We sell garden equipment under our own brand and have it made under contract. Owners of large, hilly gardens ask us for a robotic lawn mower that copes with slopes and ruts and needs no buried wire.

1. Volume is 50,000 a year. The factory cost, with battery but without dock, should stay under 600 euro.
2. It must stand on an 800 x 600 mm half pallet with nothing overhanging, be no taller than 310 mm, and weigh no more than 21 kg, so that one adult can lift it.
3. It must climb and descend a 70% slope of dry turf, straight up and down, and drive at 0.5 m/s or more on the level.
4. It must turn on the spot without tearing the turf, and keep every wheel on the ground when one of them crosses a 20 mm bump.
5. It must cut at least 350 mm in a pass and leave no strip standing. The owner sets the cutting height from a phone, from 30 to 60 mm.
6. It must run for three hours on a charge at an average draw of 85 W.
7. It charges itself on our existing dock. This has two sprung contacts, 32 mm apart and 150 mm above the ground, and gives 3 A at up to 25.4 V.
8. It stays outdoors all season and is hosed clean: IP56.
9. It must find its way by itself, see obstacles ahead and to both sides, and notice a push of 30 N anywhere along its front.
10. It must meet IEC 60335-2-107 for robotic mowers. We want the blades at a standstill within 2 s of a pressed stop button or a lift.
11. The owner must be able to change blades and battery with ordinary hand tools.

# The design

**What the slope asks of the wheels**

A 70% slope is 35 degrees. At the 21 kg limit the pull down it is 21 x 9.81 x 0.574 = 118 N. Two driven wheels that carry half the weight would need a friction of 1.4, which turf doesn't give. Four need 0.7, so all four are driven.

On wheels of 85 mm radius each needs, on average, 118 x 0.085 / 4 = 2.5 N m. Each wheel gets a brushless motor and a 10:1 planetary stage in its hub, for 3 N m rated and 7 N m peak. At 405 degrees a second that gives 0.60 m/s.

The hub turns on a standing hollow axle of 12 mm, clamped 60 mm inboard of the wheel's middle. With half the mower on one wheel, and three times that off a step, the load is about 270 N. The flatted section at the clamp has a modulus of 135 mm3, so it sees 270 x 60 / 135 = 120 MPa. On a front wheel's outer row of rollers, 18.5 mm further out, that becomes 157 MPa. Soft 303 stainless yields at about 190 to 240 MPa, so the notch at the flat's end, fatigue and the brakes' weight have to be worked out before release. The two hub bearings sit 66 mm apart on either side of the wheel's middle, and the outer one takes about 180 N, or 256 N on that row.

**Turning without tearing turf**

Four plain wheels steered by speed alone scrub sideways. Steered front wheels would need two more drives and room to swing a 170 mm wheel. So the front wheels are omni wheels: two rows of eight free rollers each, driven like the rear ones, while the nose slides sideways on the rollers. The price is that on a traverse the rear tyres alone hold the side force. The mower should therefore mow steep ground up and down.

**Keeping four wheels down**

The front wheels hang on die-cast arms that swing 10 degrees each way about lengthwise pins. The wheel's middle is 148 mm from its pin, so it moves 148 x sin 10 = 25.7 mm up or down. The rear axles are clamped in rigid brackets, which saves two arms, two springs and two boots.

In a rear bracket the weakest place is the neck, two bars of about 7.6 x 9.5 mm beside the motor's lead. The wheel's middle is 90.5 mm outboard, so 270 N gives 270 x 90.5 / 230 = 106 MPa. Die-cast A380 yields at about 160 MPa, which isn't a wide margin: peak motor torque and fatigue come on top, and are still to be calculated.

**A wide cut in a short machine**

One disc that cuts 350 mm, with 22 mm left to the bay's walls in front and behind, needs a bay of 350 + 44 = 394 mm. Two discs abreast fit a bay of 277 mm and a wheelbase of 424 mm. The 117 mm more would make the mower about 807 mm long, and it would no longer fit the pallet.

Their axes are 198 mm apart and the blades sweep a radius of 101.4 mm, so the cut is 198 + 202.8 = 400.8 mm and the circles overlap by 4.8 mm. At one height the blades would collide. To clear each other there, their axes would have to be 207 mm apart. Staggering the discs for that would cost sqrt(207² - 198²) = 60 mm, 30 mm each way, where the bay has about 22 mm.

Instead the left disc runs 4 mm above the right. Running blades are 0.8 mm thick and float 0.6 mm on their screws, so 2.6 mm stays between them. The step is cast into the carrier of the motors, and both discs, flanges and motors are alike.

Each cutter motor gives 88 W at 3,000 rpm, or 0.28 N m. Six small swinging blades per disc give way to a stone; each pulls about 25 N on its shoulder screw.

**Moving the cutters through a sealed deck**

Both motors sit in one die-cast carrier that slides on two 8 mm rods. A lead screw of 2 mm pitch moves it at 4 mm/s. The moving parts weigh about 2 kg, 20 N, against a rated 100 N, and the screw holds its height without current. Rolling rubber boots close the deck round the motor cups, whose undersides give their heat to the air over the discs.

Sealing the outer shell would mean about 1.9 m of seam, plus openings for sensors, lamps and springs. A box on the deck needs about 1.0 m. So the drive board and the computer live there, under a lid with 14 screws and a sponge gasket squeezed from 4 to 2.4 mm. Shell, nose and tail may get wet, and drain.

**Energy that suits the dock**

The dock ends at 25.4 V, which suits six lithium-ion cells in series, full at 25.2 V. Four of 3.5 Ah in parallel give 14 Ah: 21.6 x 14 = 302 Wh, or 302 / 85 = 3.55 h. Cells of 3 Ah would give 259 Wh, and leave only 259 / 3 - 85 = 1.3 W to hold wheel brakes open. Charging at 3 A takes about five hours. The contacts sit in the tail, so that camera and bumper stay clear of the dock.

**Seeing, touching, stopping**

Satellite positioning and a stereo camera replace the wire. Three ultrasonic sensors look ahead and to both sides. The bumper bar floats 5 mm ahead of its carrier on two springs of 0.55 N/mm. Pushed fully home they give 2 x 0.55 x 23.5 = 26 N, and magnets on the bar trip Hall switches. Pushed at one end, the bar tilts about its far washers, 170 mm from the middle, and asks for no more than 12.9 x 340 / 426 = 10 N.

Bar and carrier are as wide as the mower, 513 mm. At 410 mm they would leave 51 mm on each side where a push trips no switch. The front wheels swing about lengthwise pins, so they never reach further forward than their radius of 85 mm. The carrier ends 91 mm ahead of their axle, which leaves 6 mm.

The stop button has two separate contacts, one for the cutters and one for the wheels. A dropped front wheel or the inertial sensor reports a lift.

**What 50,000 a year and 600 euro decide**

The cost aim argues for one hub motor in all four places, which makes 200,000 alike a year, even though front and rear wheels differ. The volume pays for moulds and die-casting dies, so the body is one PC-ABS tub that carries deck, nose and tail, with no separate frame.

Sunlit covers are ASA. Rims, spring towers and the bumper's carrier are glass-filled nylon. Arms, brackets and hubs are A380, machined only at fits, seals and threads. Main moulded walls are 2.5 to 3 mm with draft. Bearings, shaft seals, reducers, motors, sensors and battery are bought.

**Leads, assembly and service**

Wheel leads of 5 mm run through the 7 mm axle bores. Thirteen sealed sockets stand up through the lid, so every outside lead is plugged in after the box is shut.

Arms, brackets, lift and boards go into the tub first, then the lid, wheels, bumper, shell, discs, skirt, guards and battery. The shell is screwed from below, and lifts off once guards and skirt are away. Its three leads to the box have slack for that, and so have the leads of the two side lamps. With the shell held 150 mm up, their plugs are 260 mm from the lamps. The short way of about 180 mm wouldn't reach, so each lead is 290 mm long and lies in a loop beside the lid. Each blade is held by one screw. The battery hatch has eight.

**Check against the brief**

- Cost: not costed; all parts, brakes included, must be priced before release. The common hub motor, the one-piece tub and the like discs serve it.
- Size and mass: met without the wheel brakes, about 690 x 513 x 273 mm and 18.7 kg. The brakes may add 21 - 18.7 = 2.3 kg, which is to be checked.
- Slope: to be tested, for grip and for motor heat. Shared evenly, each wheel needs 2.2 N m at 18.7 kg against 3 rated, but uphill the rear wheels carry more and may have to draw on their peak torque. Speed met, 0.60 m/s.
- Turning on turf: to be tested. Bump: met by travel, 25.7 mm; one under a rigid rear wheel asks the front pair for 20 x 340 / 362 = 19 mm between them.
- Cut: met within a pass, 400.8 mm with 4.8 mm overlap; the strip beside a wall is open. Height: met on both discs, 27 to 72 and 23 to 68 mm. The computer has Bluetooth for the phone, whose app is still to be made.
- Run time: met by calculation, 3.55 h at 85 W. The wheel brakes may draw 302 / 3 - 85 = 16 W in all to stay open; to be tested.
- Dock: contact spacing (32 mm), height (150 mm) and voltage (25.2 V from 25.4 V) met. Backing onto it unaided: to be tested.
- IP56, a season outdoors, navigation, sight of obstacles and the safety standard: to be tested.
- Push: met by calculation. The bar covers the whole width of 513 mm, and its springs ask for 26 N at most; friction is to be tested. So is a hard knock on a corner, which bends the carrier over 256 mm from its middle.
- Blade stop in 2 s: missed. The estimate is a tenth of full speed after 2 s, so braking needs more work. The drivers must brake both discs under power until they stand, and the stop contact may cut their supply only after a short fixed delay, kept by a timer that the controller can't hold up. How much current and how long a delay this takes is still open.
- Hand tools: met, with a 3 mm hex key for the blades and a cross-head screwdriver for the hatch.

The accepted weak spots are these. The two halves of a pass differ by 4 mm in height. The front springs are nearly slack at full droop. Two more stay open. About 56 mm stays uncut beside a wall, and the buyer has yet to say whether that counts as a strip left standing. The front arms are estimated at 120 MPa at peak motor torque, still to be tested; the wheel's load must be added to that sum, and the bars thickened if A380 can't carry both.

One weak spot is not accepted. With no supply the wheels brake only electrically, so the mower creeps on a steep slope. Each hub motor needs a spring-applied brake that holds its rotor without current, for at least 118 x 0.085 / 2 / 10 = 0.5 N m, as the lower two may have to take nearly the whole pull; its room, its wires in the motor's lead and plug, its cost and the current that keeps it open have to be worked out.

I have yet to put the powered braking of the discs and the wheel brakes into the model that follows, and I won't release it without both.

design.py (build123d, millimetres) builds the pieces and their assembly, and ends with product, the parts list, where each made piece names the folder of its shop programs. Its other words: bodies: what moves as one, the first standing still; joins: how the copies of a body hold; joints: a tree, each at 0 in the pose drawn; stops: copies that meet at the end of a range; couples: gears, screws, belts and cables; followers: pushed along until they touch; rolls: how it runs on the floor; springs: their two ends; cables: drawn only; order: each copy with the way it comes from, and how far; show: about six seconds of the product at work; along: threaded on before the wire is fixed; yearly: how many are made in a year; spec: the ratings, loads, sizes and flows of such a product; drives: what moves each axis. Part 1 of 4:

FILE: design.py
"""All-wheel-drive robotic lawn mower with two cutting discs. The nose points to -y, the front axle lies at y = 0."""

import functools
import math
from bisect import bisect
from itertools import accumulate

from build123d import *


# ---------------------------------------------------------------- sizes

WALL, THIN_WALL, GLUE_GAP, MAGNET_D, HALL_SWITCH, LAMP = 3, 2.5, 0.1, 6, (10, 16, 5), (24, 12, 5)
FILLET, THIN_FILLET, ROOT_FILLET, GROOVE_FILLET = 1.5, 1.2, 0.75, 0.5  # inside corners of mouldings: of walls, thin walls, ribs and bosses, grooves
WHEEL_R, WHEELBASE, FRONT_X, REAR_X = 85, 424, 170, 181
SMALL, MEDIUM, LARGE = 2.9, 3.5, 4.2  # thread-forming screws
PILOT = {SMALL: 2.3, MEDIUM: 2.8, LARGE: 3.3}
CLEAR = {SMALL: 3.3, MEDIUM: 4, LARGE: 4.8, 3: 3.4, 4: 4.5}
BOSS = {SMALL: 6.4, MEDIUM: 7.6, LARGE: 9}

# Top shell
SEAM = [(-110, 113), (64, 149), (146, 128), (545, 208)]  # y, z of the joint between shell and chassis
SEAM_GAP, SKIN_FOOT, SKIN_SECTIONS = 0.3, 60, 96
# Stations from nose to tail: crown (y, z), then (x, y, z) of spine edge, valley, shoulder and hem; last, the blend in plan
SKIN = [
    ((-104, 96), (14, -104, 94), (16, -104, 86), (17, -104, 78), (18, -104, 70), 0),
    ((-102, 127), (38, -98, 125), (41, -100, 103), (43, -101, 88), (44, -101, 76), 22),
    ((-25, 169), (55, -25, 163), (58, -25, 140), (60, -25, 122), (61, -25, 108), 60),
    ((55, 201), (70, 55, 195), (75, 63, 174), (76, 61, 163), (78, 57, 151), 14),
    ((115, 221), (70, 115, 215), (79, 112, 196), (142, 103, 187), (150, 89, 149), 60),
    ((185, 234), (65, 185, 230), (82, 185, 215), (227, 150, 171), (246, 131, 137), 30),
    ((265, 241), (62, 265, 238), (100, 260, 228), (223, 250, 177), (240, 255, 156), 60),
    ((345, 242), (56, 340, 239), (100, 335, 229), (215, 337, 190), (235, 357, 175), 8),
    ((430, 237), (22, 428, 236), (39, 426, 235), (58, 425, 232), (69, 459, 197), 12),
    ((527, 224), (12, 527, 223), (23, 527, 222), (35, 526, 221), (44, 535, 201), 13),
    ((537, 180), (8, 537, 179), (14, 537, 177), (18, 537, 172), (20, 537, 160), 0),
]
SKIN_BLENDS = (7, 14, 12, 7)  # across: spine edge, valley, shoulder, hem
EYES = [((0, 48, 199), -90, 28), ((110, 185, 208), -20, 60), ((-110, 185, 208), -160, 60)]  # place, bearing, length of the hood
EYE_TILT, EYE_HOLE_D, EYE_SEAT, EYE_D, EYE_HEAD, EYE_DEPTH = 6, 17.2, 4.6, 14, 2.5, 12
LAMP_PLAN = [(245, 303), (245, 349), (218, 348, 1), (222, 311, 1)]
LAMP_AT = (212, 332)
RAIN_Y, RAIN_Z, RAIN_PITCH, RAIN_FALL = 249, 237.2, 8, 1  # the floor falls to the front, and runs out on the crown
KEYPAD_Z, KEYS = 235.5, [(45, 312), (-45, 312), (11, 292), (-11, 292)]
KEYPAD_HALF = [(24, 277, 10), (31, 296, 8), (56, 294, 12), (63, 316, 12), (42, 332, 12), (24, 307, 9)]
KEY_BOARD_Z, KEY_BOARD_PLAN, KEY_BOARD_SCREWS = 223, (58, 262, 318), [(28, 311), (-28, 311), (38, 270), (-38, 270)]
KEY_PLUGS = {"drive board": (22, 270), "front eye": (4, 269), "rain": (-20, 269), "left eye": (49, 285), "right eye": (-49, 285), "left lamp": (49, 299), "right lamp": (-49, 299)}
BOARD_T, KEY_SWITCH_H = 1.6, 5
STOP_Y, STOP_WELL_Z, STOP_RIM_Z, STOP_TOP_Z, STOP_TRAVEL = 362, 222, 241, 248, 3
STOP_HALF, STOP_BEVEL_Z = [(19, 324, 5), (49, 370, 5), (37, 388, 5)], 236.5
STOP_SWITCH_AT, STOP_SPRING_D, STOP_STEM_D, STOP_GUIDE = (24, 370), 16, 8.8, (209, 241)
SHELL_DRAINS = [(45, 75.5, 193, 3), (30, 381, STOP_WELL_Z, 4)]  # x, y, floor and size, in the camera's recess and the button's well

# Camera head
CAMERA_SLOPE, CAMERA_SEAT = 12, (82, 194)  # the sloping seat in the shell: angle, and y, z of its front
CAMERA_RECESS = [(57, 71, 8), (54, 184, 8)]
CAMERA_FOOT_HALF = [(24, 89, 3), (28, 80, 4), (46, 80, 9), (50, 181, 8)]
CAMERA_SCREWS = [(36, 89), (-36, 89), (41, 172), (-41, 172)]
NECK_PLAN, NECK_TOP, CAMERA_CABLE_Y = (27, 91, 166), 232, 136
HEAD_SCREWS, HEAD_POST_D, HEAD_FRONT, HEAD_REAR, HEAD_X = [(15, 105.5), (-15, 105.5)], 11.5, 94, 155, 56
CAMERA_UNDER, CAMERA_HOLE_D = 240, 11
CAP_TOP, CAP_R, LENS_X, LENS_Z, LENS_D, FACE_DRAFT = 273, 165, 45, 248, 15, 0.6
CAP_TABS = [(104, 119), (122, 132)]

# Chassis
PLAN_Z, CHASSIS_DRAFT = 135, 1
PLAN = [(38, -100, 16), (79, 58, 18), (245, 131, 42), (237, 308, 6), (88, 342, 10), (83, 412, 30), (42, 530, 12)]
WING_SHELF = [(236, 296), (233.5, 355, 5), (62, 461), (62, 335)]
FLOOR_Z, NOSE_FLOOR_Z, NOSE_STEP_Y, DECK_Z, TAIL_FOOT_Y = 63, 78, -32, 112, 497
SIDE_POCKET, SIDE_POCKET_X, POCKET_BEVEL = [(160, 74, 5), (298, 74, 5), (298, 145, 8), (160, 110, 8)], 223, 2
SIDE_PLATE, SIDE_PLATE_AT = (135, 24, 18, 12), (229, 87)  # length, width, height in front and behind; y and z
SIDE_PLATE_CHAMFER = 0.8  # on its back, clear of the grip's inside corner
CHANNEL, CHANNEL_Z = (36, 163, 284), 86
SHELL_SCREWS = [(39, -42, 136), (42, 44, 172), (198, 170, 160), (198, 285, 172), (60, 372, 212), (50, 466, 202)]  # x, y, top of the tube
SHELL_PILOTS = [SHELL_SCREWS[1], SHELL_SCREWS[4]]  # tubes that end in a funnel for the shell's boss
SKIRT_SCREWS, GUARD_SCREWS, SKIRT_Z = [(122, 90), (186, 307), (30, 70), (212, 148)], [(231, 180), (229, 235), (227, 288)], 52
SKIRT_SHELF, SKIRT_SHELF_R = [(186, 114), (226, 138), (230, 165), (224, 300), (186, 309)], 107
BOX_HALF, BOX_RIM_Z, LID_GROOVE, GASKET_HALF, GASKET_T = [(70, 98, 14), (167, 150, 14), (167, 302, 10), (150, 316, 10)], 150, 2.4, 2.15, 4
DOME_HALF, LID_TOP_Z, LID_SLOPE = [(114, 136, 24), (163, 162, 24), (163, 284, 18)], 186.5, 15
LID_SCREWS = [(45, 89), (124, 116), (176, 170), (176, 228), (176, 280), (108, 325), (42, 325)]
# Ribs that tie bosses and tubes to the walls: from, to, foot and top. The tall ones are thinner at the tip, so that they stay thinner than the walls
RIBS = [
    ((167, 170), (222, 170), 114, 126), ((167, 228), (222, 228), 114, 132), ((167, 277.5), (222, 291), 114, 140), ((45, 98), (45, 62), 114, 140),
    ((119, 124), (134, 96), 114, 126), ((108, 316), (108, 325), 114, 140), ((42, 316), (42, 338), 114, 140),
]
TALL_RIBS = [((42, 44), (72, 44), 65, 120), ((37, 372), (83, 372), 65, 142), ((37, 466), (61, 466), 65, 140)]
BATTERY, BATTERY_Y, BATTERY_PLUG_Y, BATTERY_GAP, ANTENNA_Y = (70, 118, 80), 416, 376, 2, 440  # 24 cells 18650, 6 in series
HATCH_SCREWS, HATCH_PLAN, SPRUE_Y = [(24, 347), (44.5, 391), (44.5, 452), (24, 486)], (40, 341, 492), 348.5
CONTACT_X, CONTACT_Z, CONTACT_HOLE_D, TERMINAL_T, TERMINAL_L = 16, 150, 5.5, 0.8, 15
CONTACT_NECK, CONTACT_L, KEY_Z, KEY_HOLE_D = (5.6, 3.1), 12, 180, 16
DRAINS, DRAIN_D = [(20, 42), (62, 353), (62, 390), (55, 453), (46, 482)], 5  # in the floor of nose and tail, outside the sealed box
BOARD_PLAN, BOARD_Z, BOARD_SCREWS = (153, 254, 310), 130, [(42, 304), (-42, 304), (45, 272), (-45, 272)]
SINK_AT, SINK, SINK_SCREWS, PAD_T = (113.5, 288), (79, 42), (70, 32), 0.5  # one on each side, under three drivers
SINK_WINDOW, SINK_FINS, FIN_PITCH, FIN_H, SINK_GASKET_T, SINK_GAP = (56, 24), 7, 7.8, 32, 1.5, 1.15
COMPUTER_PLAN, COMPUTER_Z, COMPUTER_SCREWS = (50, 108, 158), 124, [(45, 114), (45, 152)]
DRIVER, DRIVER_PAD_T, DRIVER_SINK, CUTTER_DRIVER_AT, HUB_DRIVER_Y = (5, 7, 1), 1, (14, 14, 10), (138, 283), 279
# Plugs of the drive board that stay inside the box: x, and diameter of the lead
PLUG_Y, PLUGS = 261, {"left cutter": (139.5, 5), "right cutter": (-136.5, 5), "computer": (-4, 3), "lift": (-20, 3), "home": (-34, 2.5)}
# Its sealed sockets, which stand through the lid: x and kind. For each kind: barrel, foot, and the plug's outside
SOCKET_Y, SOCKET_TOP_Z, PLUG_Z, MOTOR_LEAD_D = 299, 166, (158, 176), 5
SOCKET_SIZES = {"Motor": (10, 12, 13), "Power": (15, 16, 19), "Signal": (7, 9, 9.5)}
POWER_LEGS, POWER_LEG_D = [(x, -3.25) for x in (-6, -2.5, 2.5, 6)], 1.7  # of the battery's socket
SOCKETS = {
    "left front": (116, "Motor"), "right front": (-116, "Motor"), "left rear": (94, "Motor"), "right rear": (-94, "Motor"), "battery": (0, "Power"),
    "charge": (66, "Signal"), "bumper": (54, "Signal"), "stop": (31, "Signal"), "keys": (19, "Signal"), "drop": (-19, "Signal"), "security key": (-31, "Signal"),
}
LID_GROMMETS, VENT_AT = [(0, 120), (-30, 120)], (-18, 208)  # round the computer's sockets for camera and antenna

# Side guards
GUARD_PATH, GUARD_Z, GUARD_LEAN = [(225, 78), (246, 114), (257, 150), (243, 364)], 40, 22
GUARD_FLANGE = [(240, 166), (232, 302), (219, 302, 4), (222, 166, 4)]
GUARD_SIDE = [(84, 30), (84, 40), (97, 69, 2), (125, 69, 2), (132, 58, 3), (318, 58, 3), (324, 72, 2), (349, 72, 2), (356, 40), (356, 30)]

# Bumper
BUMPER_BACK, BUMPER_FRONT, BUMPER_TRAVEL = -123, -156, 5
BUMPER_SECTIONS = [(256.5, 70, 118, 7), (239.5, 81, 109, 5)]  # back and front: half width, bottom, top, corner
BUMPER_SCREWS, BUMPER_Z, BUMPER_SPRING_D, BUMPER_SWITCH_X, BUMPER_MAGNET_GAP, SPACER_D = (125, 170), 94, 11.5, 100, 8, 7
STRIP_PLAN, STRIP_LAMP_Y = [(111, -139, 5), (125, BUMPER_BACK)], -125.5
STRIP_WINDOW = [(1.5, -135, 1.4), (1.5, -126, 1.4), (-1.5, -126, 1.4), (-1.5, -135, 1.4)]
STEM_X, STEM_Z, STEM_ROOF, STEM_END, STEM_WALL_Y = 22, (82, 106), 106.2, -52, -44
STEM_HOLE_Y, STEM_HOLE_D, STEM_SCREW, STEM_SEAT_Z = -50, 10.5, (13, -50), 83
NOSE_SCREWS = [(32, -66), (41, -55)]

# Front suspension and axle clamps
PIVOT_X, PIVOT_D, PIVOT_L, SWING, ARM_H, ARM_W = 22, 8, 40, 10, 8, 12
BUSH = (8.15, 10.08, 20)  # bore, outside and length of a free polymer bush, whose bore closes to 8 E10 in its 10 H7 seat
SHANK_W, SHANK_H, SHANK_FLARE, SHANK_FILLET = 14, 11, (50, 68), 3  # the arm's half width and half height at its clamp, where it widens, and the fillet before the cap
SHANK_RAMPS = {1: (71, 76), -1: (66, 71)}  # where its rear and its front bar deepen, between the nose's window and the boot's mouth
BLOCK_X, BLOCK_Y, DROP_X, BLOCK_SCREWS = 46, 25, 36, [(37, 19), (37, -19)]
BLOCK_H = (ARM_H + (BLOCK_X - PIVOT_X) * math.sin(math.radians(SWING))) / math.cos(math.radians(SWING))
CLAMP_IN, CLAMP_L, CLAMP_GAP, CLAMP_TOP, CLAMP_SCREWS = -88, 28, 0.5, 10, [(5, 11.5), (5, -11.5), (23, 11.5), (23, -11.5)]
BOOT_WINDOW = (19.5, 17.5, 5)  # half width, half height, corner
BOOT_PITCH, BOOT_CREST, BOOT_WALL = 4.6, 3.2, 1
TOWER_AT, TOWER_LEAN, TOWER_SEAT, ARM_SEAT, SPRING_D = (96, -5, 156), 20, 21, -61, 22
TOWER_WING = [(-41, -44, 1.5), (19, -11, 17), (19, 10, 17), (-23.5, 56, 1.5)]
TOWER_WINDOW, WING_T = [(-32, -23, 2.5), (-22, -17, 2.5), (-17, 22, 2.5), (-22, 34, 2.5)], 5.5
TOWER_SCREWS, TAB_TOP, TAB_T, GIRDER_Z, GIRDER_W = [(41, -21), (53, 32)], -5.5, 4.4, -14, 16
BRACKET_SCREWS, BRACKET_DOWELS, DOWEL_D = [(47.5, 16), (47.5, -16), (67, 16), (67, -16)], [(57.25, 16), (57.25, -16)], 7
BRACKET_NECK_W, BRACKET_RIB_H, BRACKET_FILLET = 15, 9, 5  # the rear bracket: half width of its neck, depth of its ribs, and the radius at their ramps
BRACKET_RISE, BRACKET_RUN_OUT = (85, 89), (84, 90.5)  # where its neck rises to the clamp's top, and where its ribs run out before the cap
SHELF_X, SHELF_Y, SHELF_Z, SHELF_HOLE_X, SHELF_HOLE_D = 40.6, 23.5, 90.5, 58, 15
ARM_GROMMET_X = (71, 79)

# Hub motor, along its axle from the wheel's middle outward
AXLE_D, AXLE_FLAT, AXLE_BORE, COLLAR_D, STATOR_SEAT_D, STATOR_AT, AXLE_TIP_D = 12, 5, 7, 15, 14, -26, 10
HUB_R, HUB_FLANGE_R, HUB_FACE, WHEEL_SEAT, HUB_END, HUB_BOSS_TOP = 39, 51, -32, 27, 19, 33
SPIGOT_R, RING_R, RING_FROM, GLAND = 36, 35, 1, (38, 1.2)
COVER_END, COVER_BEARING, SEAL_AT, ROTOR_BEARING, CAST_STOCK = -56, -48, -53, -14, 0.5
AXLE_FLATS, LEAD_SLOT, LEAD_SLOT_W = [(CLAMP_IN, CLAMP_IN + CLAMP_L), (10, HUB_END)], (-35, -27), 6
COVER_SCREW_R, CAP_SCREW_R, HUB_SCREWS, KEY_TURN, HUB_RATIO = 46.5, 34, 6, 11.25, 10
PRESS, RING_FIT = 0.04, 0.005  # interference of stator and sun gear; of a bearing's outer ring, a side, in its N7 seat
RING_SHOULDER_R, RING_DOG = 32, (30.5, 33.8, 6)  # four dogs on the ring gear: inner and outer radius, width
RING_PLAY, DOG_LEAD, DRUM_DRAFT, KEY_DRAFT, KEY_TIP_R = 0.03, 15, 0.8, 0.7, 1.8  # the ring gear slides in, and its dogs are tapered
SPACER_R, SPACER_FROM = (33.2, 35.3), HUB_FACE + 4.2

# Wheels
ROW, ROLLERS, ROLLER_R, ROLLER_L, ROLLER_CORE_R, ROLLER_END_R, ROLLER_PIN = 18.5, 8, 16, 36, 10.5, 10.1, (4, 45)
ROLLER_RIBS, ROLLER_TIES, SPOKE_R, SPOKE_TIP_R, OMNI_R, OMNI_SCREW_R, WHEEL_PLAY = 7, 4, 6.5, 78, 51.5, 45.7, 0.1
RIM_R, TREAD_R, TYRE_IN, TYRE_OUT, LUGS = 69, 77, -33, 35.5, 10
CAP_RIM_R, CAP_RIM_Z, TRIM, CAP_SPRING = 62, 41, (59.2, 61, 1.5), 0.3

# Cutter: heights from the blades' underside
DISC_X, DISC_Y, CUT, CUT_RANGE = 99, 208, 60, (25, 70)
DISC_STEP = 4  # the left blades run above the cutting height and the right ones below it, so that they pass over each other
DISC_R, DISC_Z, BLADES, BLADE_R, DISC_SCREW_R = 88, 2, 6, 78, 12.5
NUT_CAP_R, NUT_CAP_Z = 8.6, -8.5
BLADE, BLADE_HOLE_D, BLADE_HOLE_AT, BLADE_BEVEL, BLADE_LAND, BLADE_RELIEF = (35, 18, 0.8), 6.2, 12, 2.5, 0.05, (3.1, 1)
FLANGE_TOP, CUP_Z, CUP_R, CUP_SKIRT_Z, CUP_DRAFT, MOTOR_SCREW_R, MOTOR_SIZE = 14, 20, 32, 9, 0.7, 22, (57, 54)
CARRIER_Z, GUIDE_Z, RODS, ROD_D, ROD_Z = 98, (86, 111), [(27, 175), (-27, 241)], 8, (91, 191)
BOOT_HOLE_R, BOOT_R, RING_SCREW_R, BOOT_RING_T, BOOT_NECK_Z, MOTOR_GLAND = 52, 58, 64, 4, 88, (25.4, 27.4, 1.15)
BOOT_COLLAR_H, BOOT_BOSS_H = 12, 8  # under the deck: the collar that keeps a boot's seat flat, and the bosses of its ring
BOOT_FOLDS, BOOT_LEGS, BOOT_NECK_H = (95, 122), (50.4, 42.3, 34.2), 7  # heights of both folds, and radii of the three legs
LIFT_EARS, LIFT_EAR_Z, LIFT_LEAD, NUT_SCREW_R, HOME_AT = [(-22, 199), (22, 232)], 102, 2, 8, (-40, 172)

# Coil springs: outside, wire, fitted length, free length, active coils
SPRINGS = {
    "suspension": (SPRING_D, 2.2, TOWER_SEAT - ARM_SEAT, 95, 7.5),
    "bumper": (BUMPER_SPRING_D, 0.9, BUMPER_BACK + BUMPER_TRAVEL - BUMPER_FRONT - THIN_WALL, 54, 9),
    "stop": (STOP_SPRING_D, 1, STOP_TOP_Z - THIN_WALL - STOP_WELL_Z, 33, 5),
}


# ---------------------------------------------------------------- sketch and feature helpers


def rise(degrees):
    return math.tan(math.radians(degrees))


def both(half):
    """A whole outline from its +x half, which is listed front to rear."""
    return [*half, *[(-x, *rest) for x, *rest in reversed(half)]]


def oblong(x0, x1, y0, y1, r=0):
    return [(x1, y0, r), (x1, y1, r), (x0, y1, r), (x0, y0, r)]


def centred(size, r=0, at=(0, 0)):
    return oblong(at[0] - size[0] / 2, at[0] + size[0] / 2, at[1] - size[1] / 2, at[1] + size[1] / 2, r)


def pairs(spots):
    """Each spot and its twin on the other side."""
    return [(side * x, *rest) for x, *rest in spots for side in (1, -1)]


def around(radius, count, start=0):
    turns = [math.radians(start + k * 360 / count) for k in range(count)]
    return [(radius * math.cos(t), radius * math.sin(t)) for t in turns]


def outline(corners, inset=0.0, z=0.0):
    """A closed wire through corners (x, y) or (x, y, radius), moved inward by inset."""
    points = [Vector(c[0], c[1], z) for c in corners]
    hand = math.copysign(1, sum(a.X * b.Y - b.X * a.Y for a, b in zip(points, points[1:] + points[:1])))
    bends = []
    for k, (point, corner) in enumerate(zip(points, corners)):
        come, go = (point - points[k - 1]).normalized(), (points[(k + 1) % len(points)] - point).normalized()
        turn = math.atan2(come.cross(go).Z, come.dot(go)) * hand
        inward = Vector(0, 0, hand).cross(come + go).normalized()
        point += inward * (inset / math.cos(turn / 2))
        r = max(corner[2] - math.copysign(1, turn) * inset, 0.3) if len(corner) > 2 and corner[2] else 0
        back = r * abs(math.tan(turn / 2))
        bends.append((point - come * back, point + inward * math.copysign(r / math.cos(turn / 2) - r, turn), point + go * back))
    edges = []
    for (start, middle, end), following in zip(bends, bends[1:] + bends[:1]):
        if (end - start).length > 1e-6:
            edges.append(Edge.make_three_point_arc(start, middle, end))
        edges.append(Edge.make_line(end, following[0]))
    return Wire(edges)


def prism(corners, z0, z1, inset=0.0, draft=1.0):
    """An outline drawn at z0 and extruded to z1; it narrows on the way by the draft, or widens if that is negative."""
    if not draft:
        return Solid.extrude(Face(outline(corners, inset, z0)), (0, 0, z1 - z0))
    return Solid.make_loft([outline(corners, inset, z0), outline(corners, inset + abs(z1 - z0) * rise(draft), z1)], ruled=True)


def post(x, y, root, tip, d, draft=1.0):
    """An upright boss or core pin, d across at its tip and thicker at its root."""
    seat = Plane((x, y, root), x_dir=(1, 0, 0), z_dir=(0, 0, tip - root))
    if not draft:
        return Solid.make_cylinder(d / 2, abs(tip - root), seat)
    return Solid.make_cone(d / 2 + abs(tip - root) * rise(draft), d / 2, abs(tip - root), seat)


def drilled(x, y, top, bottom, d):
    return post(x, y, top, bottom, d, 0)


def pilot(x, y, mouth, bottom, size):
    """The hole that a thread-forming screw goes into."""
    return drilled(x, y, mouth, bottom, PILOT[size])


def rib(a, b, root, tip, thick=1.6, draft=0.7):
    """An upright rib from a to b, thick at its tip."""
    across = Vector(b[1] - a[1], a[0] - b[0]).normalized() * (thick / 2)
    corners = [(p[0] + s * across.X, p[1] + s * across.Y) for p, s in ((a, 1), (b, 1), (b, -1), (a, -1))]
    return prism(corners, tip, root, draft=-draft)


def turned(profile):
    """A section (radius, z) or (radius, z, fillet) revolved about z."""
    return Solid.revolve(Plane.XZ * Face(outline(profile)), 360, Axis.Z)


def rooted_post(x, y, root, tip, d, draft=1.0, radius=ROOT_FILLET):
    """An upright boss with a fillet round its root, which lies in the face that it stands on."""
    high = abs(tip - root)
    foot = d / 2 + high * rise(draft)
    profile = [(0, -1), (foot + radius + 0.2, -1), (foot + radius + 0.2, 0), (foot, 0, radius), (d / 2, high), (0, high)]
    return Plane((x, y, root), x_dir=(1, 0, 0), z_dir=(0, 0, tip - root)) * turned(profile)


def sharp_edges(shape, inside=True):
    """The sharp inside corners of a shape, or its outside ones."""
    normals = {}
    for face in shape.faces():
        for edge in face.edges():
            normals.setdefault(edge, []).append(face.normal_at(edge @ 0.5))
    return ShapeList(edge for edge, sides in normals.items() if sides[0].cross(sides[-1]).dot(edge % 0.5) * (-1 if inside else 1) > 0.1)


def rooted(feature, seat, radius):
    """A rib or wall with a fillet round its root; seat is the face that it stands on, with z toward the feature."""
    ground = seat * prism(centred((1200, 1200)), 0, -5, draft=0)
    whole = feature + ground
    return whole.fillet(radius, sharp_edges(whole)) - ground


def rounded(shape, way, radius):
    """A block or pocket with a radius round the face that lies furthest that way."""
    return shape.fillet(radius, shape.faces().sort_by(Axis((0, 0, 0), way))[-1].edges())


def across(profile, x0, x1, inset=0.0, draft=0.0):
    """A side view (y, z) extruded from x0 to x1."""
    return Plane.YZ * prism(profile, x0, x1, inset, draft)


def along(profile, y0, y1, inset=0.0, draft=0.0):
    """A front view (x, z) extruded from y0 to y1."""
    return Plane.XZ * prism(profile, -y0, -y1, inset, draft)


def twins(*shapes):
    """Features of the left side, and their mirror images."""
    return [*shapes, *[shape.mirror(Plane.YZ) for shape in shapes]]


def ring_of(shape, count, start=0):
    return [shape.rotate(Axis.Z, start + k * 360 / count) for k in range(count)]


def cut(*shapes):
    add(list(shapes), mode=Mode.SUBTRACT)


def eased(points, blends):
    """A line of points with each corner blended over its length."""
    out = [points[0]]
    for before, corner, after, blend in zip(points, points[1:], points[2:], blends):
        a, b = (corner + (p - corner) * min(blend / (p - corner).length, 0.36) for p in (before, after))
        out += [a, (a + b + corner * 2) / 4, b]
    return [*out, points[-1]]


def refined(points):
    """The same line with twice the points, and smoother."""
    return [points[0], *[a + (b - a) * t for a, b in zip(points, points[1:]) for t in (0.25, 0.75)][1:-1], points[-1]]


def beside(path, gap):
    """An open line of points moved to its left."""
    points = [Vector(p) for p in path]
    ways = [(b - a).normalized() for a, b in zip(points, points[1:])]
    moved = []
    for point, come, go in zip(points, ways[:1] + ways, ways + ways[-1:]):
        way = (come + go).normalized()
        moved.append(tuple(point + Vector(-way.Y, way.X) * (gap / way.dot(go)))[:2])
    return moved


def facing(origin, way):
    """A place whose z points the given way."""
    return Location(Plane(origin, z_dir=way))


def between(a, b, y):
    """The value at y on the straight line through (y, value) pairs a and b."""
    return a[1] + (b[1] - a[1]) * (y - a[0]) / (b[0] - a[0])


UP, DOWN = (0, 0, 1), (0, 0, -1)
DECK_TOP, SINK_Z = DECK_Z + WALL, BOARD_Z - PAD_T - WALL
LID_FLAT_Z, GASKET_Z = BOX_RIM_Z + LID_GROOVE + THIN_WALL, BOX_RIM_Z + (LID_GROOVE - GASKET_T) / 2
SINKS = pairs([SINK_AT])
SINK_HOLES = [(i * SINK_SCREWS[0] / 2, k * SINK_SCREWS[1] / 2) for i in (1, -1) for k in (1, -1)]
SINK_BOSSES = [(x + u, y + v) for x, y in SINKS for u, v in SINK_HOLES]
TOWER = Plane(TOWER_AT, x_dir=(1, 0, 0), z_dir=(0, -math.sin(math.radians(TOWER_LEAN)), math.cos(math.radians(TOWER_LEAN))))
SPRING_SEAT = Plane(TOWER.from_local_coords((0, 0, ARM_SEAT)) - Vector(0, 0, WHEEL_R), x_dir=(1, 0, 0), z_dir=TOWER.z_dir)
NOSE_WAY = (Vector(PLAN[1][:2]) - Vector(PLAN[0][:2])).normalized()
NOSE_WALL_X = between(PLAN[0][1::-1], PLAN[1][1::-1], 0) - (PLAN_Z - WHEEL_R) * rise(CHASSIS_DRAFT)
NOSE_WALL = Plane((NOSE_WALL_X, 0, WHEEL_R), x_dir=NOSE_WAY, z_dir=(NOSE_WAY.Y, -NOSE_WAY.X, 0))
SIDE_WAY = (Vector(PLAN[3][:2]) - Vector(PLAN[2][:2])).normalized()
SIDE_WALL = Plane((between(PLAN[2][1::-1], PLAN[3][1::-1], 0) - PLAN_Z * rise(CHASSIS_DRAFT), 0, 0), x_dir=SIDE_WAY, z_dir=(SIDE_WAY.Y, -SIDE_WAY.X, -rise(CHASSIS_DRAFT)))
TAIL_LINE = ((FLOOR_Z, TAIL_FOOT_Y), (206, 531))
TAIL_WAY = Vector(0, TAIL_LINE[1][0] - FLOOR_Z, TAIL_FOOT_Y - TAIL_LINE[1][1]).normalized()
CONTACTS = [Plane((side * CONTACT_X, between(*TAIL_LINE, CONTACT_Z), CONTACT_Z), x_dir=(1, 0, 0), z_dir=TAIL_WAY) for side in (1, -1)]
KEY_PLACE = Plane((0, between(*TAIL_LINE, KEY_Z), KEY_Z), x_dir=(1, 0, 0), z_dir=TAIL_WAY)
ROD_POINT, BOOT_RING_Z = 0.4 * ROD_D * rise(31), DECK_TOP + 2.1
PLATE_Y, BAR_FLOOR = BUMPER_BACK + BUMPER_TRAVEL, BUMPER_FRONT + THIN_WALL
STRIP_SLOPE = ((BUMPER_BACK, BUMPER_SECTIONS[0][2]), (BUMPER_FRONT, BUMPER_SECTIONS[1][2]))
BATTERY_TOP = FLOOR_Z + BATTERY[2] + BATTERY_GAP
BOOT_SCREWS = [(DISC_X + x, DISC_Y + y) for x, y in around(RING_SCREW_R, 4, 45)]
CUPS = [(side * DISC_X, side * DISC_STEP / 2) for side in (1, -1)]  # x of each motor cup, and how far its blades lie above the cutting height


def seam_z(y):
    return between(*SEAM[-2:], y)


def camera_z(y):
    return CAMERA_SEAT[1] + (y - CAMERA_SEAT[0]) * rise(CAMERA_SLOPE)


def tab_z(y):
    """The top of the spring tower's tabs."""
    return TOWER_AT[2] + (y - TOWER_AT[1]) * rise(TOWER_LEAN) + TAB_TOP / math.cos(math.radians(TOWER_LEAN))


def eye_plane(place, bearing):
    turn, tilt = math.radians(bearing), math.radians(EYE_TILT)
    way = Vector(math.cos(turn) * math.cos(tilt), math.sin(turn) * math.cos(tilt), math.sin(tilt))
    return Plane(place, x_dir=(-math.sin(turn), math.cos(turn), 0), z_dir=way)


# ---------------------------------------------------------------- top shell and what it carries


@functools.cache
def skin_net():
    """The control points of the shell, a row for each section."""
    stations = [[Vector(0, *crown), *map(Vector, lines)] for crown, *lines, _ in SKIN]
    lines = []
    for k, line in enumerate(zip(*stations)):
        blends = [row[-1] for row in SKIN[1:-1]] if k > 1 else [10, *[60] * (len(SKIN) - 4), 9]
        lines.append(refined(refined(refined(eased(line, blends)))))
    net = []
    for crown, edge, *rest in zip(*lines):
        foot = Vector(rest[-1].X + (rest[-1].Z - SKIN_FOOT) * rise(2), rest[-1].Y, SKIN_FOOT)
        half = refined(eased([Vector(-edge.X, edge.Y, edge.Z), crown, edge, *rest, foot], (60, *SKIN_BLENDS))[1:])[2:]
        net.append([*[Vector(-p.X, p.Y, p.Z) for p in reversed(half)], *half])
    return net


@functools.cache
def skin(inset=0.0):
    """The shell's plain body, lofted through evenly spaced sections; with inset, the room inside."""
    def way(line, k):
        return sum(((line[i + 1] - line[i]).normalized() for i in (k - 1, k) if 0 <= i < len(line) - 1), Vector())

    net, columns, rows = skin_net(), list(zip(*skin_net())), []
    for i, row in enumerate(net):
        normals = [way(row, k).cross(way(columns[k], i)).normalized() if 0 < i < len(net) - 1 else Vector(0, 1 if i else -1) for k in range(len(row))]
        rows.append([p - n * inset for p, n in zip(row, normals)])
    run = [0, *accumulate(sum((q - p).length for p, q in zip(a, b)) for a, b in zip(rows, rows[1:]))]
    knots = [0, 0, 0, *range(len(net[0]) - 2), *[len(net[0]) - 3] * 3]
    sections = []
    for k in range(SKIN_SECTIONS):
        s = run[-1] * k / (SKIN_SECTIONS - 1)
        i = min(bisect(run, s), len(run) - 1) - 1
        points = [p + (q - p) * ((s - run[i]) / (run[i + 1] - run[i])) for p, q in zip(rows[i], rows[i + 1])]
        sections.append(Wire([Edge.make_bspline(points, knots, 3), Edge.make_line(points[-1], points[0])]))
    return Solid.make_loft(sections)


def under_seam(lift=0.0):
    return across([*[(y, z + lift) for y, z in SEAM], (SEAM[-1][0], 0), (SEAM[0][0], 0)], -300, 300)


def hood(length, inset):
    """The swelling round an ultrasonic eye, which looks along z."""
    sections = []
    for z, slope, r, top in ((-inset, 72, 11.5, 11.5), (-6.5 - inset / 2, 42, 14, 14), (-15, 38, 16, 15), (inset - length, 38, 16, length * 0.65 - 26)):
        apex = top - r + r / math.cos(math.radians(slope))
        half = (apex + 26) / rise(slope)
        sections.append(outline([(half, -26), (0, apex, r), (-half, -26)], inset, z))
    return Solid.make_loft(sections, ruled=True)


def over_camera_seat(lift=0.0):
    return across([(40, 300), (40, camera_z(40) + lift), (220, camera_z(220) + lift), (220, 300)], -120, 120)


def recess(corners, floor, inset, angle, top=260):
    """A pocket in the shell, whose walls open upward from its floor."""
    pocket = prism(corners, floor, top, inset, 0)
    return pocket.draft([face for face in pocket.faces() if abs(face.normal_at().Z) < 0.5], Plane.XY.offset(floor), -angle)


def shell_form(inset):
    """The shell's outside, or with inset its inside: the plain body with its recesses and hoods."""
    seat = Plane((0, 0, camera_z(0)), x_dir=(1, 0, 0), z_dir=(0, -rise(CAMERA_SLOPE), 1))
    stretch = 1 / math.cos(math.radians(CAMERA_SLOPE))
    with BuildPart() as form:
        add(skin(inset) - under_seam(SEAM_GAP - inset))
        cut(
            seat * rounded(recess(both([(x, y * stretch, r) for x, y, r in CAMERA_RECESS]), -inset, -inset * 0.6, 32, 30), DOWN, FILLET + inset),
            rounded(recess(both(STOP_HALF), STOP_WELL_Z - inset, -0.8 - inset * 0.85, 1.5), DOWN, ROOT_FILLET + inset),
            recess(both(STOP_HALF), STOP_BEVEL_Z - inset / 2, -0.7 - inset * 0.85, 40, STOP_TOP_Z),
            recess(both(KEYPAD_HALF), KEYPAD_Z - inset, -0.1 - inset * 0.6, 3),
            Pos(0, RAIN_Y, RAIN_Z) * Rot(RAIN_FALL, 0, 0) * recess(oblong(-9, 9, -34, 7, 3), -inset, -inset * 0.8, 10, 8),
            *[eye_plane(place, bearing) * post(0, 9.5, 75, -6 - inset, 44 + 2 * inset, 6.5) for place, bearing, _ in EYES],
        )
        add([eye_plane(place, bearing) * hood(length, inset) for place, bearing, length in EYES])
    return form.part


def eye_way(bearing):
    """The machine's axis that lies nearest to an eye's; the slide that forms its hole draws that way."""
    turn = math.radians(90 * round(bearing / 90))
    return Vector(round(math.cos(turn)), round(math.sin(turn)), 0)


def eye_hole(way, d, depth, reach):
    """A hole through the hood's face, in the eye's own place, along a way that leans from its axis."""
    return facing((0, 0, -WALL / 2), way) * post(0, 0, reach, -10, d, 0.6) - drilled(0, 0, -depth, -40, 60)


def eye_holes(reach=7):
    eyes = [(eye_plane(place, bearing), eye_way(bearing)) for place, bearing, _ in EYES]
    return [eye * eye_hole(eye.to_local_coords(eye.origin + way), EYE_HOLE_D, EYE_SEAT, reach) for eye, way in eyes]


def tab_plan(x, y, inner, outer, gap=0.0):
    """A tab of the spring tower, in the tower's own plane."""
    at = TOWER.to_local_coords(Vector(x, y, tab_z(y)))
    return oblong(at.X + inner, at.X + outer, at.Y - GIRDER_W / 2 - gap, at.Y + GIRDER_W / 2 + gap, 2)


def tab_slots(reach=30):
    return [TOWER * prism(tab_plan(x, y, 6, reach, 0.3), TAB_TOP + 0.1, GIRDER_Z - 0.2, draft=0) for x, y in TOWER_SCREWS]


def lamp_window(gap=0.0):
    return recess(LAMP_PLAN, 150, gap, 1, 200)


@functools.cache
def make_top_shell():
    """White ASA cover. It is screwed from below, and carries the spring towers, sensors, keys and stop button."""
    room = shell_form(WALL)
    hanging = [(x, y, z, MEDIUM) for x, y, z in pairs(SHELL_SCREWS)] + [(x, y, KEY_BOARD_Z + BOARD_T, SMALL) for x, y in KEY_BOARD_SCREWS]
    tower_bosses = [post(x, y, 200, tab_z(y) - 3, BOSS[MEDIUM], 0.6) - TOWER * prism(oblong(-90, 0, -60, 60), TAB_TOP, -30, draft=0) for x, y in TOWER_SCREWS]
    with BuildPart() as hollow:
        add(room)
        cut(
            *[post(x, y, min(z + 40, 245), z, BOSS[size], 0.6) for x, y, z, size in hanging],
            *twins(*tower_bosses),
            *[post(x, y, camera_z(y) + 5, camera_z(y) - 11, BOSS[MEDIUM]) for x, y in CAMERA_SCREWS],
            *[post(x, RAIN_Y, RAIN_Z, RAIN_Z - 7, 6) for x in (RAIN_PITCH / 2, -RAIN_PITCH / 2)],
            post(0, STOP_Y, STOP_WELL_Z, STOP_GUIDE[0], STOP_SPRING_D - 3, 0.6),
        )
    with BuildPart() as shell:
        add(shell_form(0))
        cut(hollow.part)
        add(post(0, STOP_Y, STOP_WELL_Z - 1, STOP_GUIDE[1], STOP_SPRING_D - 3, 0.6))
        cut(
            *[pilot(x, y, z - 1, z + (12 if size == MEDIUM else 9), size) for x, y, z, size in hanging],
            *[pilot(x, y, tab_z(y) - 3, tab_z(y) + 12, MEDIUM) for x, y in pairs(TOWER_SCREWS)],
            *[pilot(x, y, camera_z(y) + 2, camera_z(y) - 9, MEDIUM) for x, y in CAMERA_SCREWS],
            *[drilled(x, RAIN_Y, RAIN_Z + 1, RAIN_Z - 8, 3 + GLUE_GAP) for x in (RAIN_PITCH / 2, -RAIN_PITCH / 2)],
            *[drilled(x, y, KEYPAD_Z + 1, KEYPAD_Z - 8, 6) for x, y in KEYS],
            post(0, STOP_Y, STOP_GUIDE[1] + 1, STOP_GUIDE[0] - 1, STOP_STEM_D, 0.5),
            *[drilled(x, y, z + 3, z - 6, d) for x, y, z, d in pairs(SHELL_DRAINS)],
            drilled(*STOP_SWITCH_AT, STOP_WELL_Z + 1, STOP_WELL_Z - 4, 10),
            post(0, CAMERA_CABLE_Y, camera_z(CAMERA_CABLE_Y) + 5, camera_z(CAMERA_CABLE_Y) - 7, CAMERA_HOLE_D + 6, 2),
            *[post(x, y, camera_z(y) + 5, camera_z(y) - 7, 7.5, 2) for x, y in HEAD_SCREWS],
            *eye_holes(),
            *twins(lamp_window(), *tab_slots()),
        )
    return shell.part


@functools.cache
def make_left_lamp_lens():
    with BuildPart() as lens:
        add(lamp_window(0.03) & skin())
        cut(skin(THIN_WALL), under_seam(SEAM_GAP))
    return lens.part


def make_right_lamp_lens():
    with BuildPart() as lens:
        add(make_left_lamp_lens())
        mirror(about=Plane.YZ, mode=Mode.REPLACE)
    return lens.part


def eye_bore(reach=2):
    """The sleeve's bore, drawn free: it is stretched over the sensor, whose head rests on its step."""
    return drilled(0, 0, reach, 1 - EYE_HEAD, EYE_D - 0.3) + drilled(0, 0, 0, 0.2 - EYE_SEAT, EYE_D - 1.8)


def make_eye_sleeve(k):
    """Rubber sleeve that seals an ultrasonic sensor and keeps its ringing off the shell; its outside leans toward x, as its hole does."""
    place, bearing, _ = EYES[k]
    lean = math.radians(eye_way(bearing).get_angle(eye_plane(place, bearing).z_dir))
    with BuildPart() as sleeve:
        add(eye_hole((math.sin(lean), 0, math.cos(lean)), EYE_HOLE_D + 0.3, EYE_SEAT - 0.2, 10) - drilled(0, 0, 0, 20, 60))
        add(turned([(0, 0), (10.5, 0), (10.5, 1.4, 0.9), (0, 1.4)]))
        cut(eye_bore())
    return sleeve.part


def make_front_eye_sleeve():
    return make_eye_sleeve(0)


def make_side_eye_sleeve():
    return make_eye_sleeve(1)


def make_keypad():
    """Soft mat with four keys, whose plungers stand over the board's switches."""
    with BuildPart() as pad:
        add(prism(both(KEYPAD_HALF), KEYPAD_Z, KEYPAD_Z + 3.5, draft=2))
        add([post(x, y, KEYPAD_Z + 3, KEYPAD_Z + 3.9, 16, 40) for x, y in KEYS])
        cut(*[post(x, y, KEYPAD_Z, KEYPAD_Z + 2.5, 17, 10) for x, y in KEYS])
        add([post(x, y, KEYPAD_Z + 3, KEY_BOARD_Z + BOARD_T + KEY_SWITCH_H + 0.2, 4) for x, y in KEYS])
    return pad.part


def make_stop_cap():
    """Red stop button: a skirt in the shell's well, a pin over the switch, and a long stem, so that a blow on a corner doesn't cock it."""
    hem, under = STOP_WELL_Z + STOP_TRAVEL, STOP_TOP_Z - THIN_WALL
    plan = both(STOP_HALF)
    ceiling = [(x, y, 12.5) for x, y, _ in plan]
    with BuildPart() as cap:
        add(Solid.make_loft([outline(plan, *level) for level in ((0, hem), (0.3, STOP_RIM_Z), (9, STOP_TOP_Z))], ruled=True))
        cut(Solid.make_loft([outline(plan, 2.2, hem), outline(plan, 2.5, STOP_RIM_Z - 1.1), outline(ceiling, 10.1, under)], ruled=True))
        fillet(sharp_edges(cap.part), THIN_FILLET)
        add([rooted_post(0, STOP_Y, under, STOP_GUIDE[0], STOP_STEM_D - 0.4, 0.5), rooted_post(*STOP_SWITCH_AT, under, STOP_WELL_Z + 9, 3.6)])
        cut(post(0, STOP_Y, STOP_GUIDE[0], under - 2, PILOT[LARGE] - 0.5, 0.5))
    return cap.part


# ---------------------------------------------------------------- camera head


def camera_arch(drop):
    """All that lies under the cap's arch, lowered by drop."""
    return Solid.make_cylinder(CAP_R - drop, 140, Plane((0, 50, CAP_TOP - CAP_R), x_dir=(0, 0, -1), z_dir=(0, 1, 0)))


def make_camera_foot():
    """Die-cast foot and neck. The camera module is screwed to its two posts, which aim it and lead its heat to the fins."""
    half, front, rear = NECK_PLAN
    neck = oblong(-half, half, front, rear, 6)
    with BuildPart() as foot:
        add(prism(both(CAMERA_FOOT_HALF), 190, 225, draft=1.5) - over_camera_seat(WALL))
        add(prism(neck, 190, NECK_TOP, draft=1.5))
        add([post(x, y, 190, camera_z(y) + 6, 9.5, 2) for x, y in CAMERA_SCREWS])
        add([post(x, y, NECK_TOP - 1, CAMERA_UNDER, HEAD_POST_D, 2) for x, y in HEAD_SCREWS])
        add(twins(*[camera_fin(30.5 + 4.3 * k, 8.5 - 1.6 * k) for k in range(4)]))
        cut(prism(neck, 185, NECK_TOP - WALL, 2, 2), *[post(x, y, NECK_TOP - 4, CAMERA_UNDER - WALL, 6.6, 3.5) for x, y in HEAD_SCREWS])
        add(over_camera_seat(), mode=Mode.INTERSECT)
        cut(post(0, CAMERA_CABLE_Y, NECK_TOP - 4, NECK_TOP + 1, CAMERA_HOLE_D + 4, 4))
        cut(*[post(x, y, camera_z(y) - 2, camera_z(y) + 7, CLEAR[MEDIUM], 3) for x, y in CAMERA_SCREWS])
        cut(*[post(x, y, CAMERA_UNDER - 4, CAMERA_UNDER + 1, CLEAR[3], 4) for x, y in HEAD_SCREWS])
    return foot.part


def camera_fin(x, height):
    ends = ((98, 1), (105, height + WALL), (156, height + WALL), (163, 1))
    sections = [Wire.make_polygon([(x + s * (0.65 + drop * rise(3)), y, camera_z(y) + top - drop) for s, drop in ((1, 0), (-1, 0), (-1, top), (1, top))]) for y, top in ends]
    return Solid.make_loft(sections, ruled=True)


def head_plan(front):
    return both([(between((HEAD_FRONT, HEAD_X), (HEAD_REAR, HEAD_X - 5), front), front), (HEAD_X - 5, HEAD_REAR, 12)])


def head_form(inset, front):
    levels = ((inset * 0.6 + 8, NECK_TOP + inset), (inset + 0.7, NECK_TOP + 8 + inset * 0.4), (inset, CAP_TOP))
    return Solid.make_loft([outline(head_plan(front), *level) for level in levels], ruled=True)


def make_camera_housing():
    """A tray, open to the bezel in front and to the cap above. The camera holds it down on the neck; its collar drains it, and passes the plug."""
    hollow = head_form(THIN_WALL, HEAD_FRONT - 30)
    hollow = hollow.fillet(THIN_FILLET, [edge for edge in sharp_edges(hollow, inside=False) if edge.center().Z < LENS_Z and edge.center().Y > HEAD_FRONT])
    with BuildPart() as housing:
        add(head_form(0, HEAD_FRONT - 20) & camera_arch(THIN_WALL))
        cut(hollow, prism(oblong(-70, 70, 60, HEAD_FRONT), NECK_TOP, CAP_TOP, draft=-FACE_DRAFT))
        add(twins(rib((30, HEAD_FRONT + 4), (30, HEAD_FRONT + 20), NECK_TOP + 1, CAMERA_UNDER)))
        add(post(0, CAMERA_CABLE_Y, NECK_TOP + 1, NECK_TOP - 4, CAMERA_HOLE_D + 3.6))
        cut(*[drilled(x, y, NECK_TOP + 4, NECK_TOP - 1, HEAD_POST_D + 1) for x, y in HEAD_SCREWS], drilled(0, CAMERA_CABLE_Y, NECK_TOP + 4, NECK_TOP - 5, CAMERA_HOLE_D))
    return housing.part


def make_camera_cap():
    plan = both([(30, HEAD_FRONT - 7, 150), (HEAD_X + 3, HEAD_FRONT - 3, 3), (HEAD_X - 3, HEAD_REAR + 2, 11)])
    with BuildPart() as cap:
        add(prism(plan, 255, CAP_TOP + 1, 0.2, 0) & camera_arch(0))
        cut(camera_arch(THIN_WALL))
        add(twins(*[rib(*[(between((104, HEAD_X + 0.6), (132, HEAD_X - 1.7), y), y) for y in tab], 262, 253, 1.8) for tab in CAP_TABS]))
    return cap.part


def lamp_slot(gap=0.0):
    return oblong(-14 - gap, 14 + gap, LENS_Z - 4.5 - gap, LENS_Z + 4.5 + gap, 4.2 + gap)


def make_camera_bezel():
    """Gloss black face. It is glued all round, and so are both lens barrels and the lamp's lens in its openings."""
    face = both([(18, NECK_TOP + 3, 4), (24, NECK_TOP + 0.2, 4), (HEAD_X - 8, NECK_TOP + 0.2, 8), (HEAD_X, NECK_TOP + 9, 8), (HEAD_X, CAP_TOP)])
    back = HEAD_FRONT
    with BuildPart() as bezel:
        add(along(face, back, back - WALL, draft=6) & camera_arch(THIN_WALL + GLUE_GAP / 2))
        cut(along(lamp_slot(), back, back - WALL), *[facing((x, back, LENS_Z), (0, -1, 0)) * drilled(0, 0, WALL, 0, LENS_D + 2 * GLUE_GAP) for x in (LENS_X, -LENS_X)])
    return bezel.part


def make_headlamp_lens():
    back = HEAD_FRONT
    with BuildPart() as lens:
        add([along(lamp_slot(-0.05), back, back - WALL), along(lamp_slot(2), back, back + 1.2)])
    return lens.part


# ---------------------------------------------------------------- chassis, lid and underside


def wall_at(z):
    """How far the chassis wall lies inside its plan at that height."""
    return (PLAN_Z - z) * rise(CHASSIS_DRAFT)

def chassis_form(inset):
    """The tub's outside, or with inset its inside."""
    side = [(-130, NOSE_FLOOR_Z), (NOSE_STEP_Y - 0.5, NOSE_FLOOR_Z), (NOSE_STEP_Y, FLOOR_Z), (TAIL_FOOT_Y, FLOOR_Z, 6), (between(*TAIL_LINE, 240), 240), (-130, 240)]
    return prism(both(PLAN), 220, 50, wall_at(220) + inset, CHASSIS_DRAFT) & across(side, -300, 300, inset)


def bay_plan():
    return both([(x, y, r if x > 200 else 40) for x, y, r in PLAN[1:5]])


def side_pocket(reach=260):
    """The grip in the chassis' side, with a bevel round its mouth."""
    inner, outer = (SIDE_WALL * outline(SIDE_POCKET, inset, depth) for inset, depth in ((0.8, -POCKET_BEVEL - 0.5), (-POCKET_BEVEL - 0.2, 0.5)))
    mouth = Solid.make_loft([inner, outer], ruled=True) + Solid.extrude(Face(outer), (reach - PLAN[2][0], 0, 0))
    return rounded(across(SIDE_POCKET, SIDE_POCKET_X, PLAN[2][0], 0.6, -1.5), (-1, 0, 0), THIN_FILLET) + mouth


def grip_hump():
    """The grip's back, where it rises over the deck."""
    (rear, top, r), (front, low, _) = SIDE_POCKET[2:]
    start = (front - 20, between((front, low), (rear, top), front - 20))
    side = [start, (start[0], 95), (rear + 0.4, 95), (rear - 0.4, top, r)]
    hump = across(side, 200, 280, -WALL) & prism(oblong(SIDE_POCKET_X - THIN_WALL - 0.6, 270, 100, 320, 3), DECK_Z - 4, 160, draft=0.6)
    return hump.fillet(FILLET + THIN_WALL, hump.faces().sort_by(Axis.X)[0].edges().sort_by(Axis.Z)[1:])


def deck_block():
    """The cutting bay's back: the deck, and its walls toward nose and tail."""
    gap, lean = wall_at(FLOOR_Z) - 0.2, (DECK_TOP - 55) * rise(0.6)
    front, rear = PLAN[1][1] + gap, PLAN[4][1] - gap
    return across([(front - lean, 55), (front, DECK_TOP, FILLET + WALL), (rear, DECK_TOP, FILLET + WALL), (rear + lean, 55)], -300, 300)


def battery_pocket(inset, top):
    x, y = BATTERY[0] / 2 + 0.3, BATTERY[1] / 2 + 0.3
    return prism(oblong(-x, x, BATTERY_Y - y, BATTERY_Y + y, 3), top, 55, inset, -0.6)


def stem_recess(inset, top):
    return prism(oblong(-STEM_X, STEM_X, -125, STEM_WALL_Y, 2), top, 70, inset, -0.6)


def bracket_shelf(inset, top, start=SHELF_X):
    return prism(oblong(start, 110, WHEELBASE - SHELF_Y, WHEELBASE + SHELF_Y, 3), top, 55, inset, -0.6)


def boot_layer(inset, z0, z1):
    """The arm's window, seen along the arm, between two distances from the nose's wall."""
    half, high, r = BOOT_WINDOW
    return across(oblong(-half, half, WHEEL_R - high, WHEEL_R + high, r), 30, 320, inset) & NOSE_WALL * prism(oblong(-150, 150, -40, 40), z0, z1, draft=0)


def boot_window(reach=8):
    return boot_layer(0, -WALL - 1.5, reach)


def rod_seat(machined):
    """The socket of a guide rod from the rod's end: reamed, with the drill's point on which the chamfered rod stands, or as moulded."""
    r, depth = ROD_D / 2, CUT_RANGE[0] + GUIDE_Z[0] - ROD_Z[0]
    return turned([(0, -ROD_POINT), (r, 0.6 * r - ROD_POINT), (r, depth), (0, depth)]) if machined else post(0, 0, depth, 0, ROD_D - 1.2, 1)


def sink_window(at, inset, z0, z1):
    return prism(centred(SINK_WINDOW, 3, at), z1, z0, inset, -0.6)


def bracket_dowel(x, y, top, play=0.0):
    """A cone that hangs from the shelf into the rear bracket, and takes the wheel's thrust off the screws."""
    return post(x, y, top, top - 4.5 - 10 * play, DOWEL_D + play, 3)


def boot_collar():
    """Hangs from the deck round a cutter boot, with the four bosses of the boot's ring, each tied to it by a rib."""
    tip, under_deck = DECK_Z - BOOT_BOSS_H, Plane.XY.offset(DECK_Z).reverse()
    boss = post(RING_SCREW_R, 0, DECK_Z + 1, tip, BOSS[MEDIUM]) + rib((BOOT_HOLE_R + 1, 0), (RING_SCREW_R, 0), DECK_Z + 1, tip)
    collar = post(0, 0, DECK_Z + 1, DECK_Z - BOOT_COLLAR_H, 2 * (BOOT_HOLE_R + WALL)) + ring_of(boss, 4, 45)
    return Pos(DISC_X, DISC_Y) * (rooted(collar, under_deck, THIN_FILLET) - post(0, 0, DECK_Z - BOOT_COLLAR_H, DECK_Z, 2 * BOOT_HOLE_R))


def standing_bosses():
    """x, y, foot, top and screw of each boss that stands inside the chassis."""
    return [
        *[(x, y, DECK_TOP, BOX_RIM_Z, MEDIUM) for x, y in pairs(LID_SCREWS)],
        *[(x, y, DECK_TOP, SINK_Z, SMALL) for x, y in SINK_BOSSES],
        *[(x, y, DECK_TOP, BOARD_Z, SMALL) for x, y in BOARD_SCREWS],
        *[(x, y, DECK_TOP, COMPUTER_Z, SMALL) for x, y in pairs(COMPUTER_SCREWS)],
        *[(x, y, CHANNEL_Z + WALL, LIFT_EAR_Z, MEDIUM) for x, y in LIFT_EARS],
        *[(x, y, FLOOR_Z + WALL, WHEEL_R - WALL, MEDIUM) for x, y in pairs(BLOCK_SCREWS)],
    ]


def blind_bosses():
    """x, y, face and screw of each boss that takes a screw from below."""
    return [
        *[(x, y, NOSE_FLOOR_Z, MEDIUM) for x, y in pairs(NOSE_SCREWS)],
        *[(x, y, FLOOR_Z, MEDIUM) for x, y in pairs(HATCH_SCREWS)],
        *[(x, WHEELBASE + y, SHELF_Z, LARGE) for x, y in pairs(BRACKET_SCREWS)],
    ]
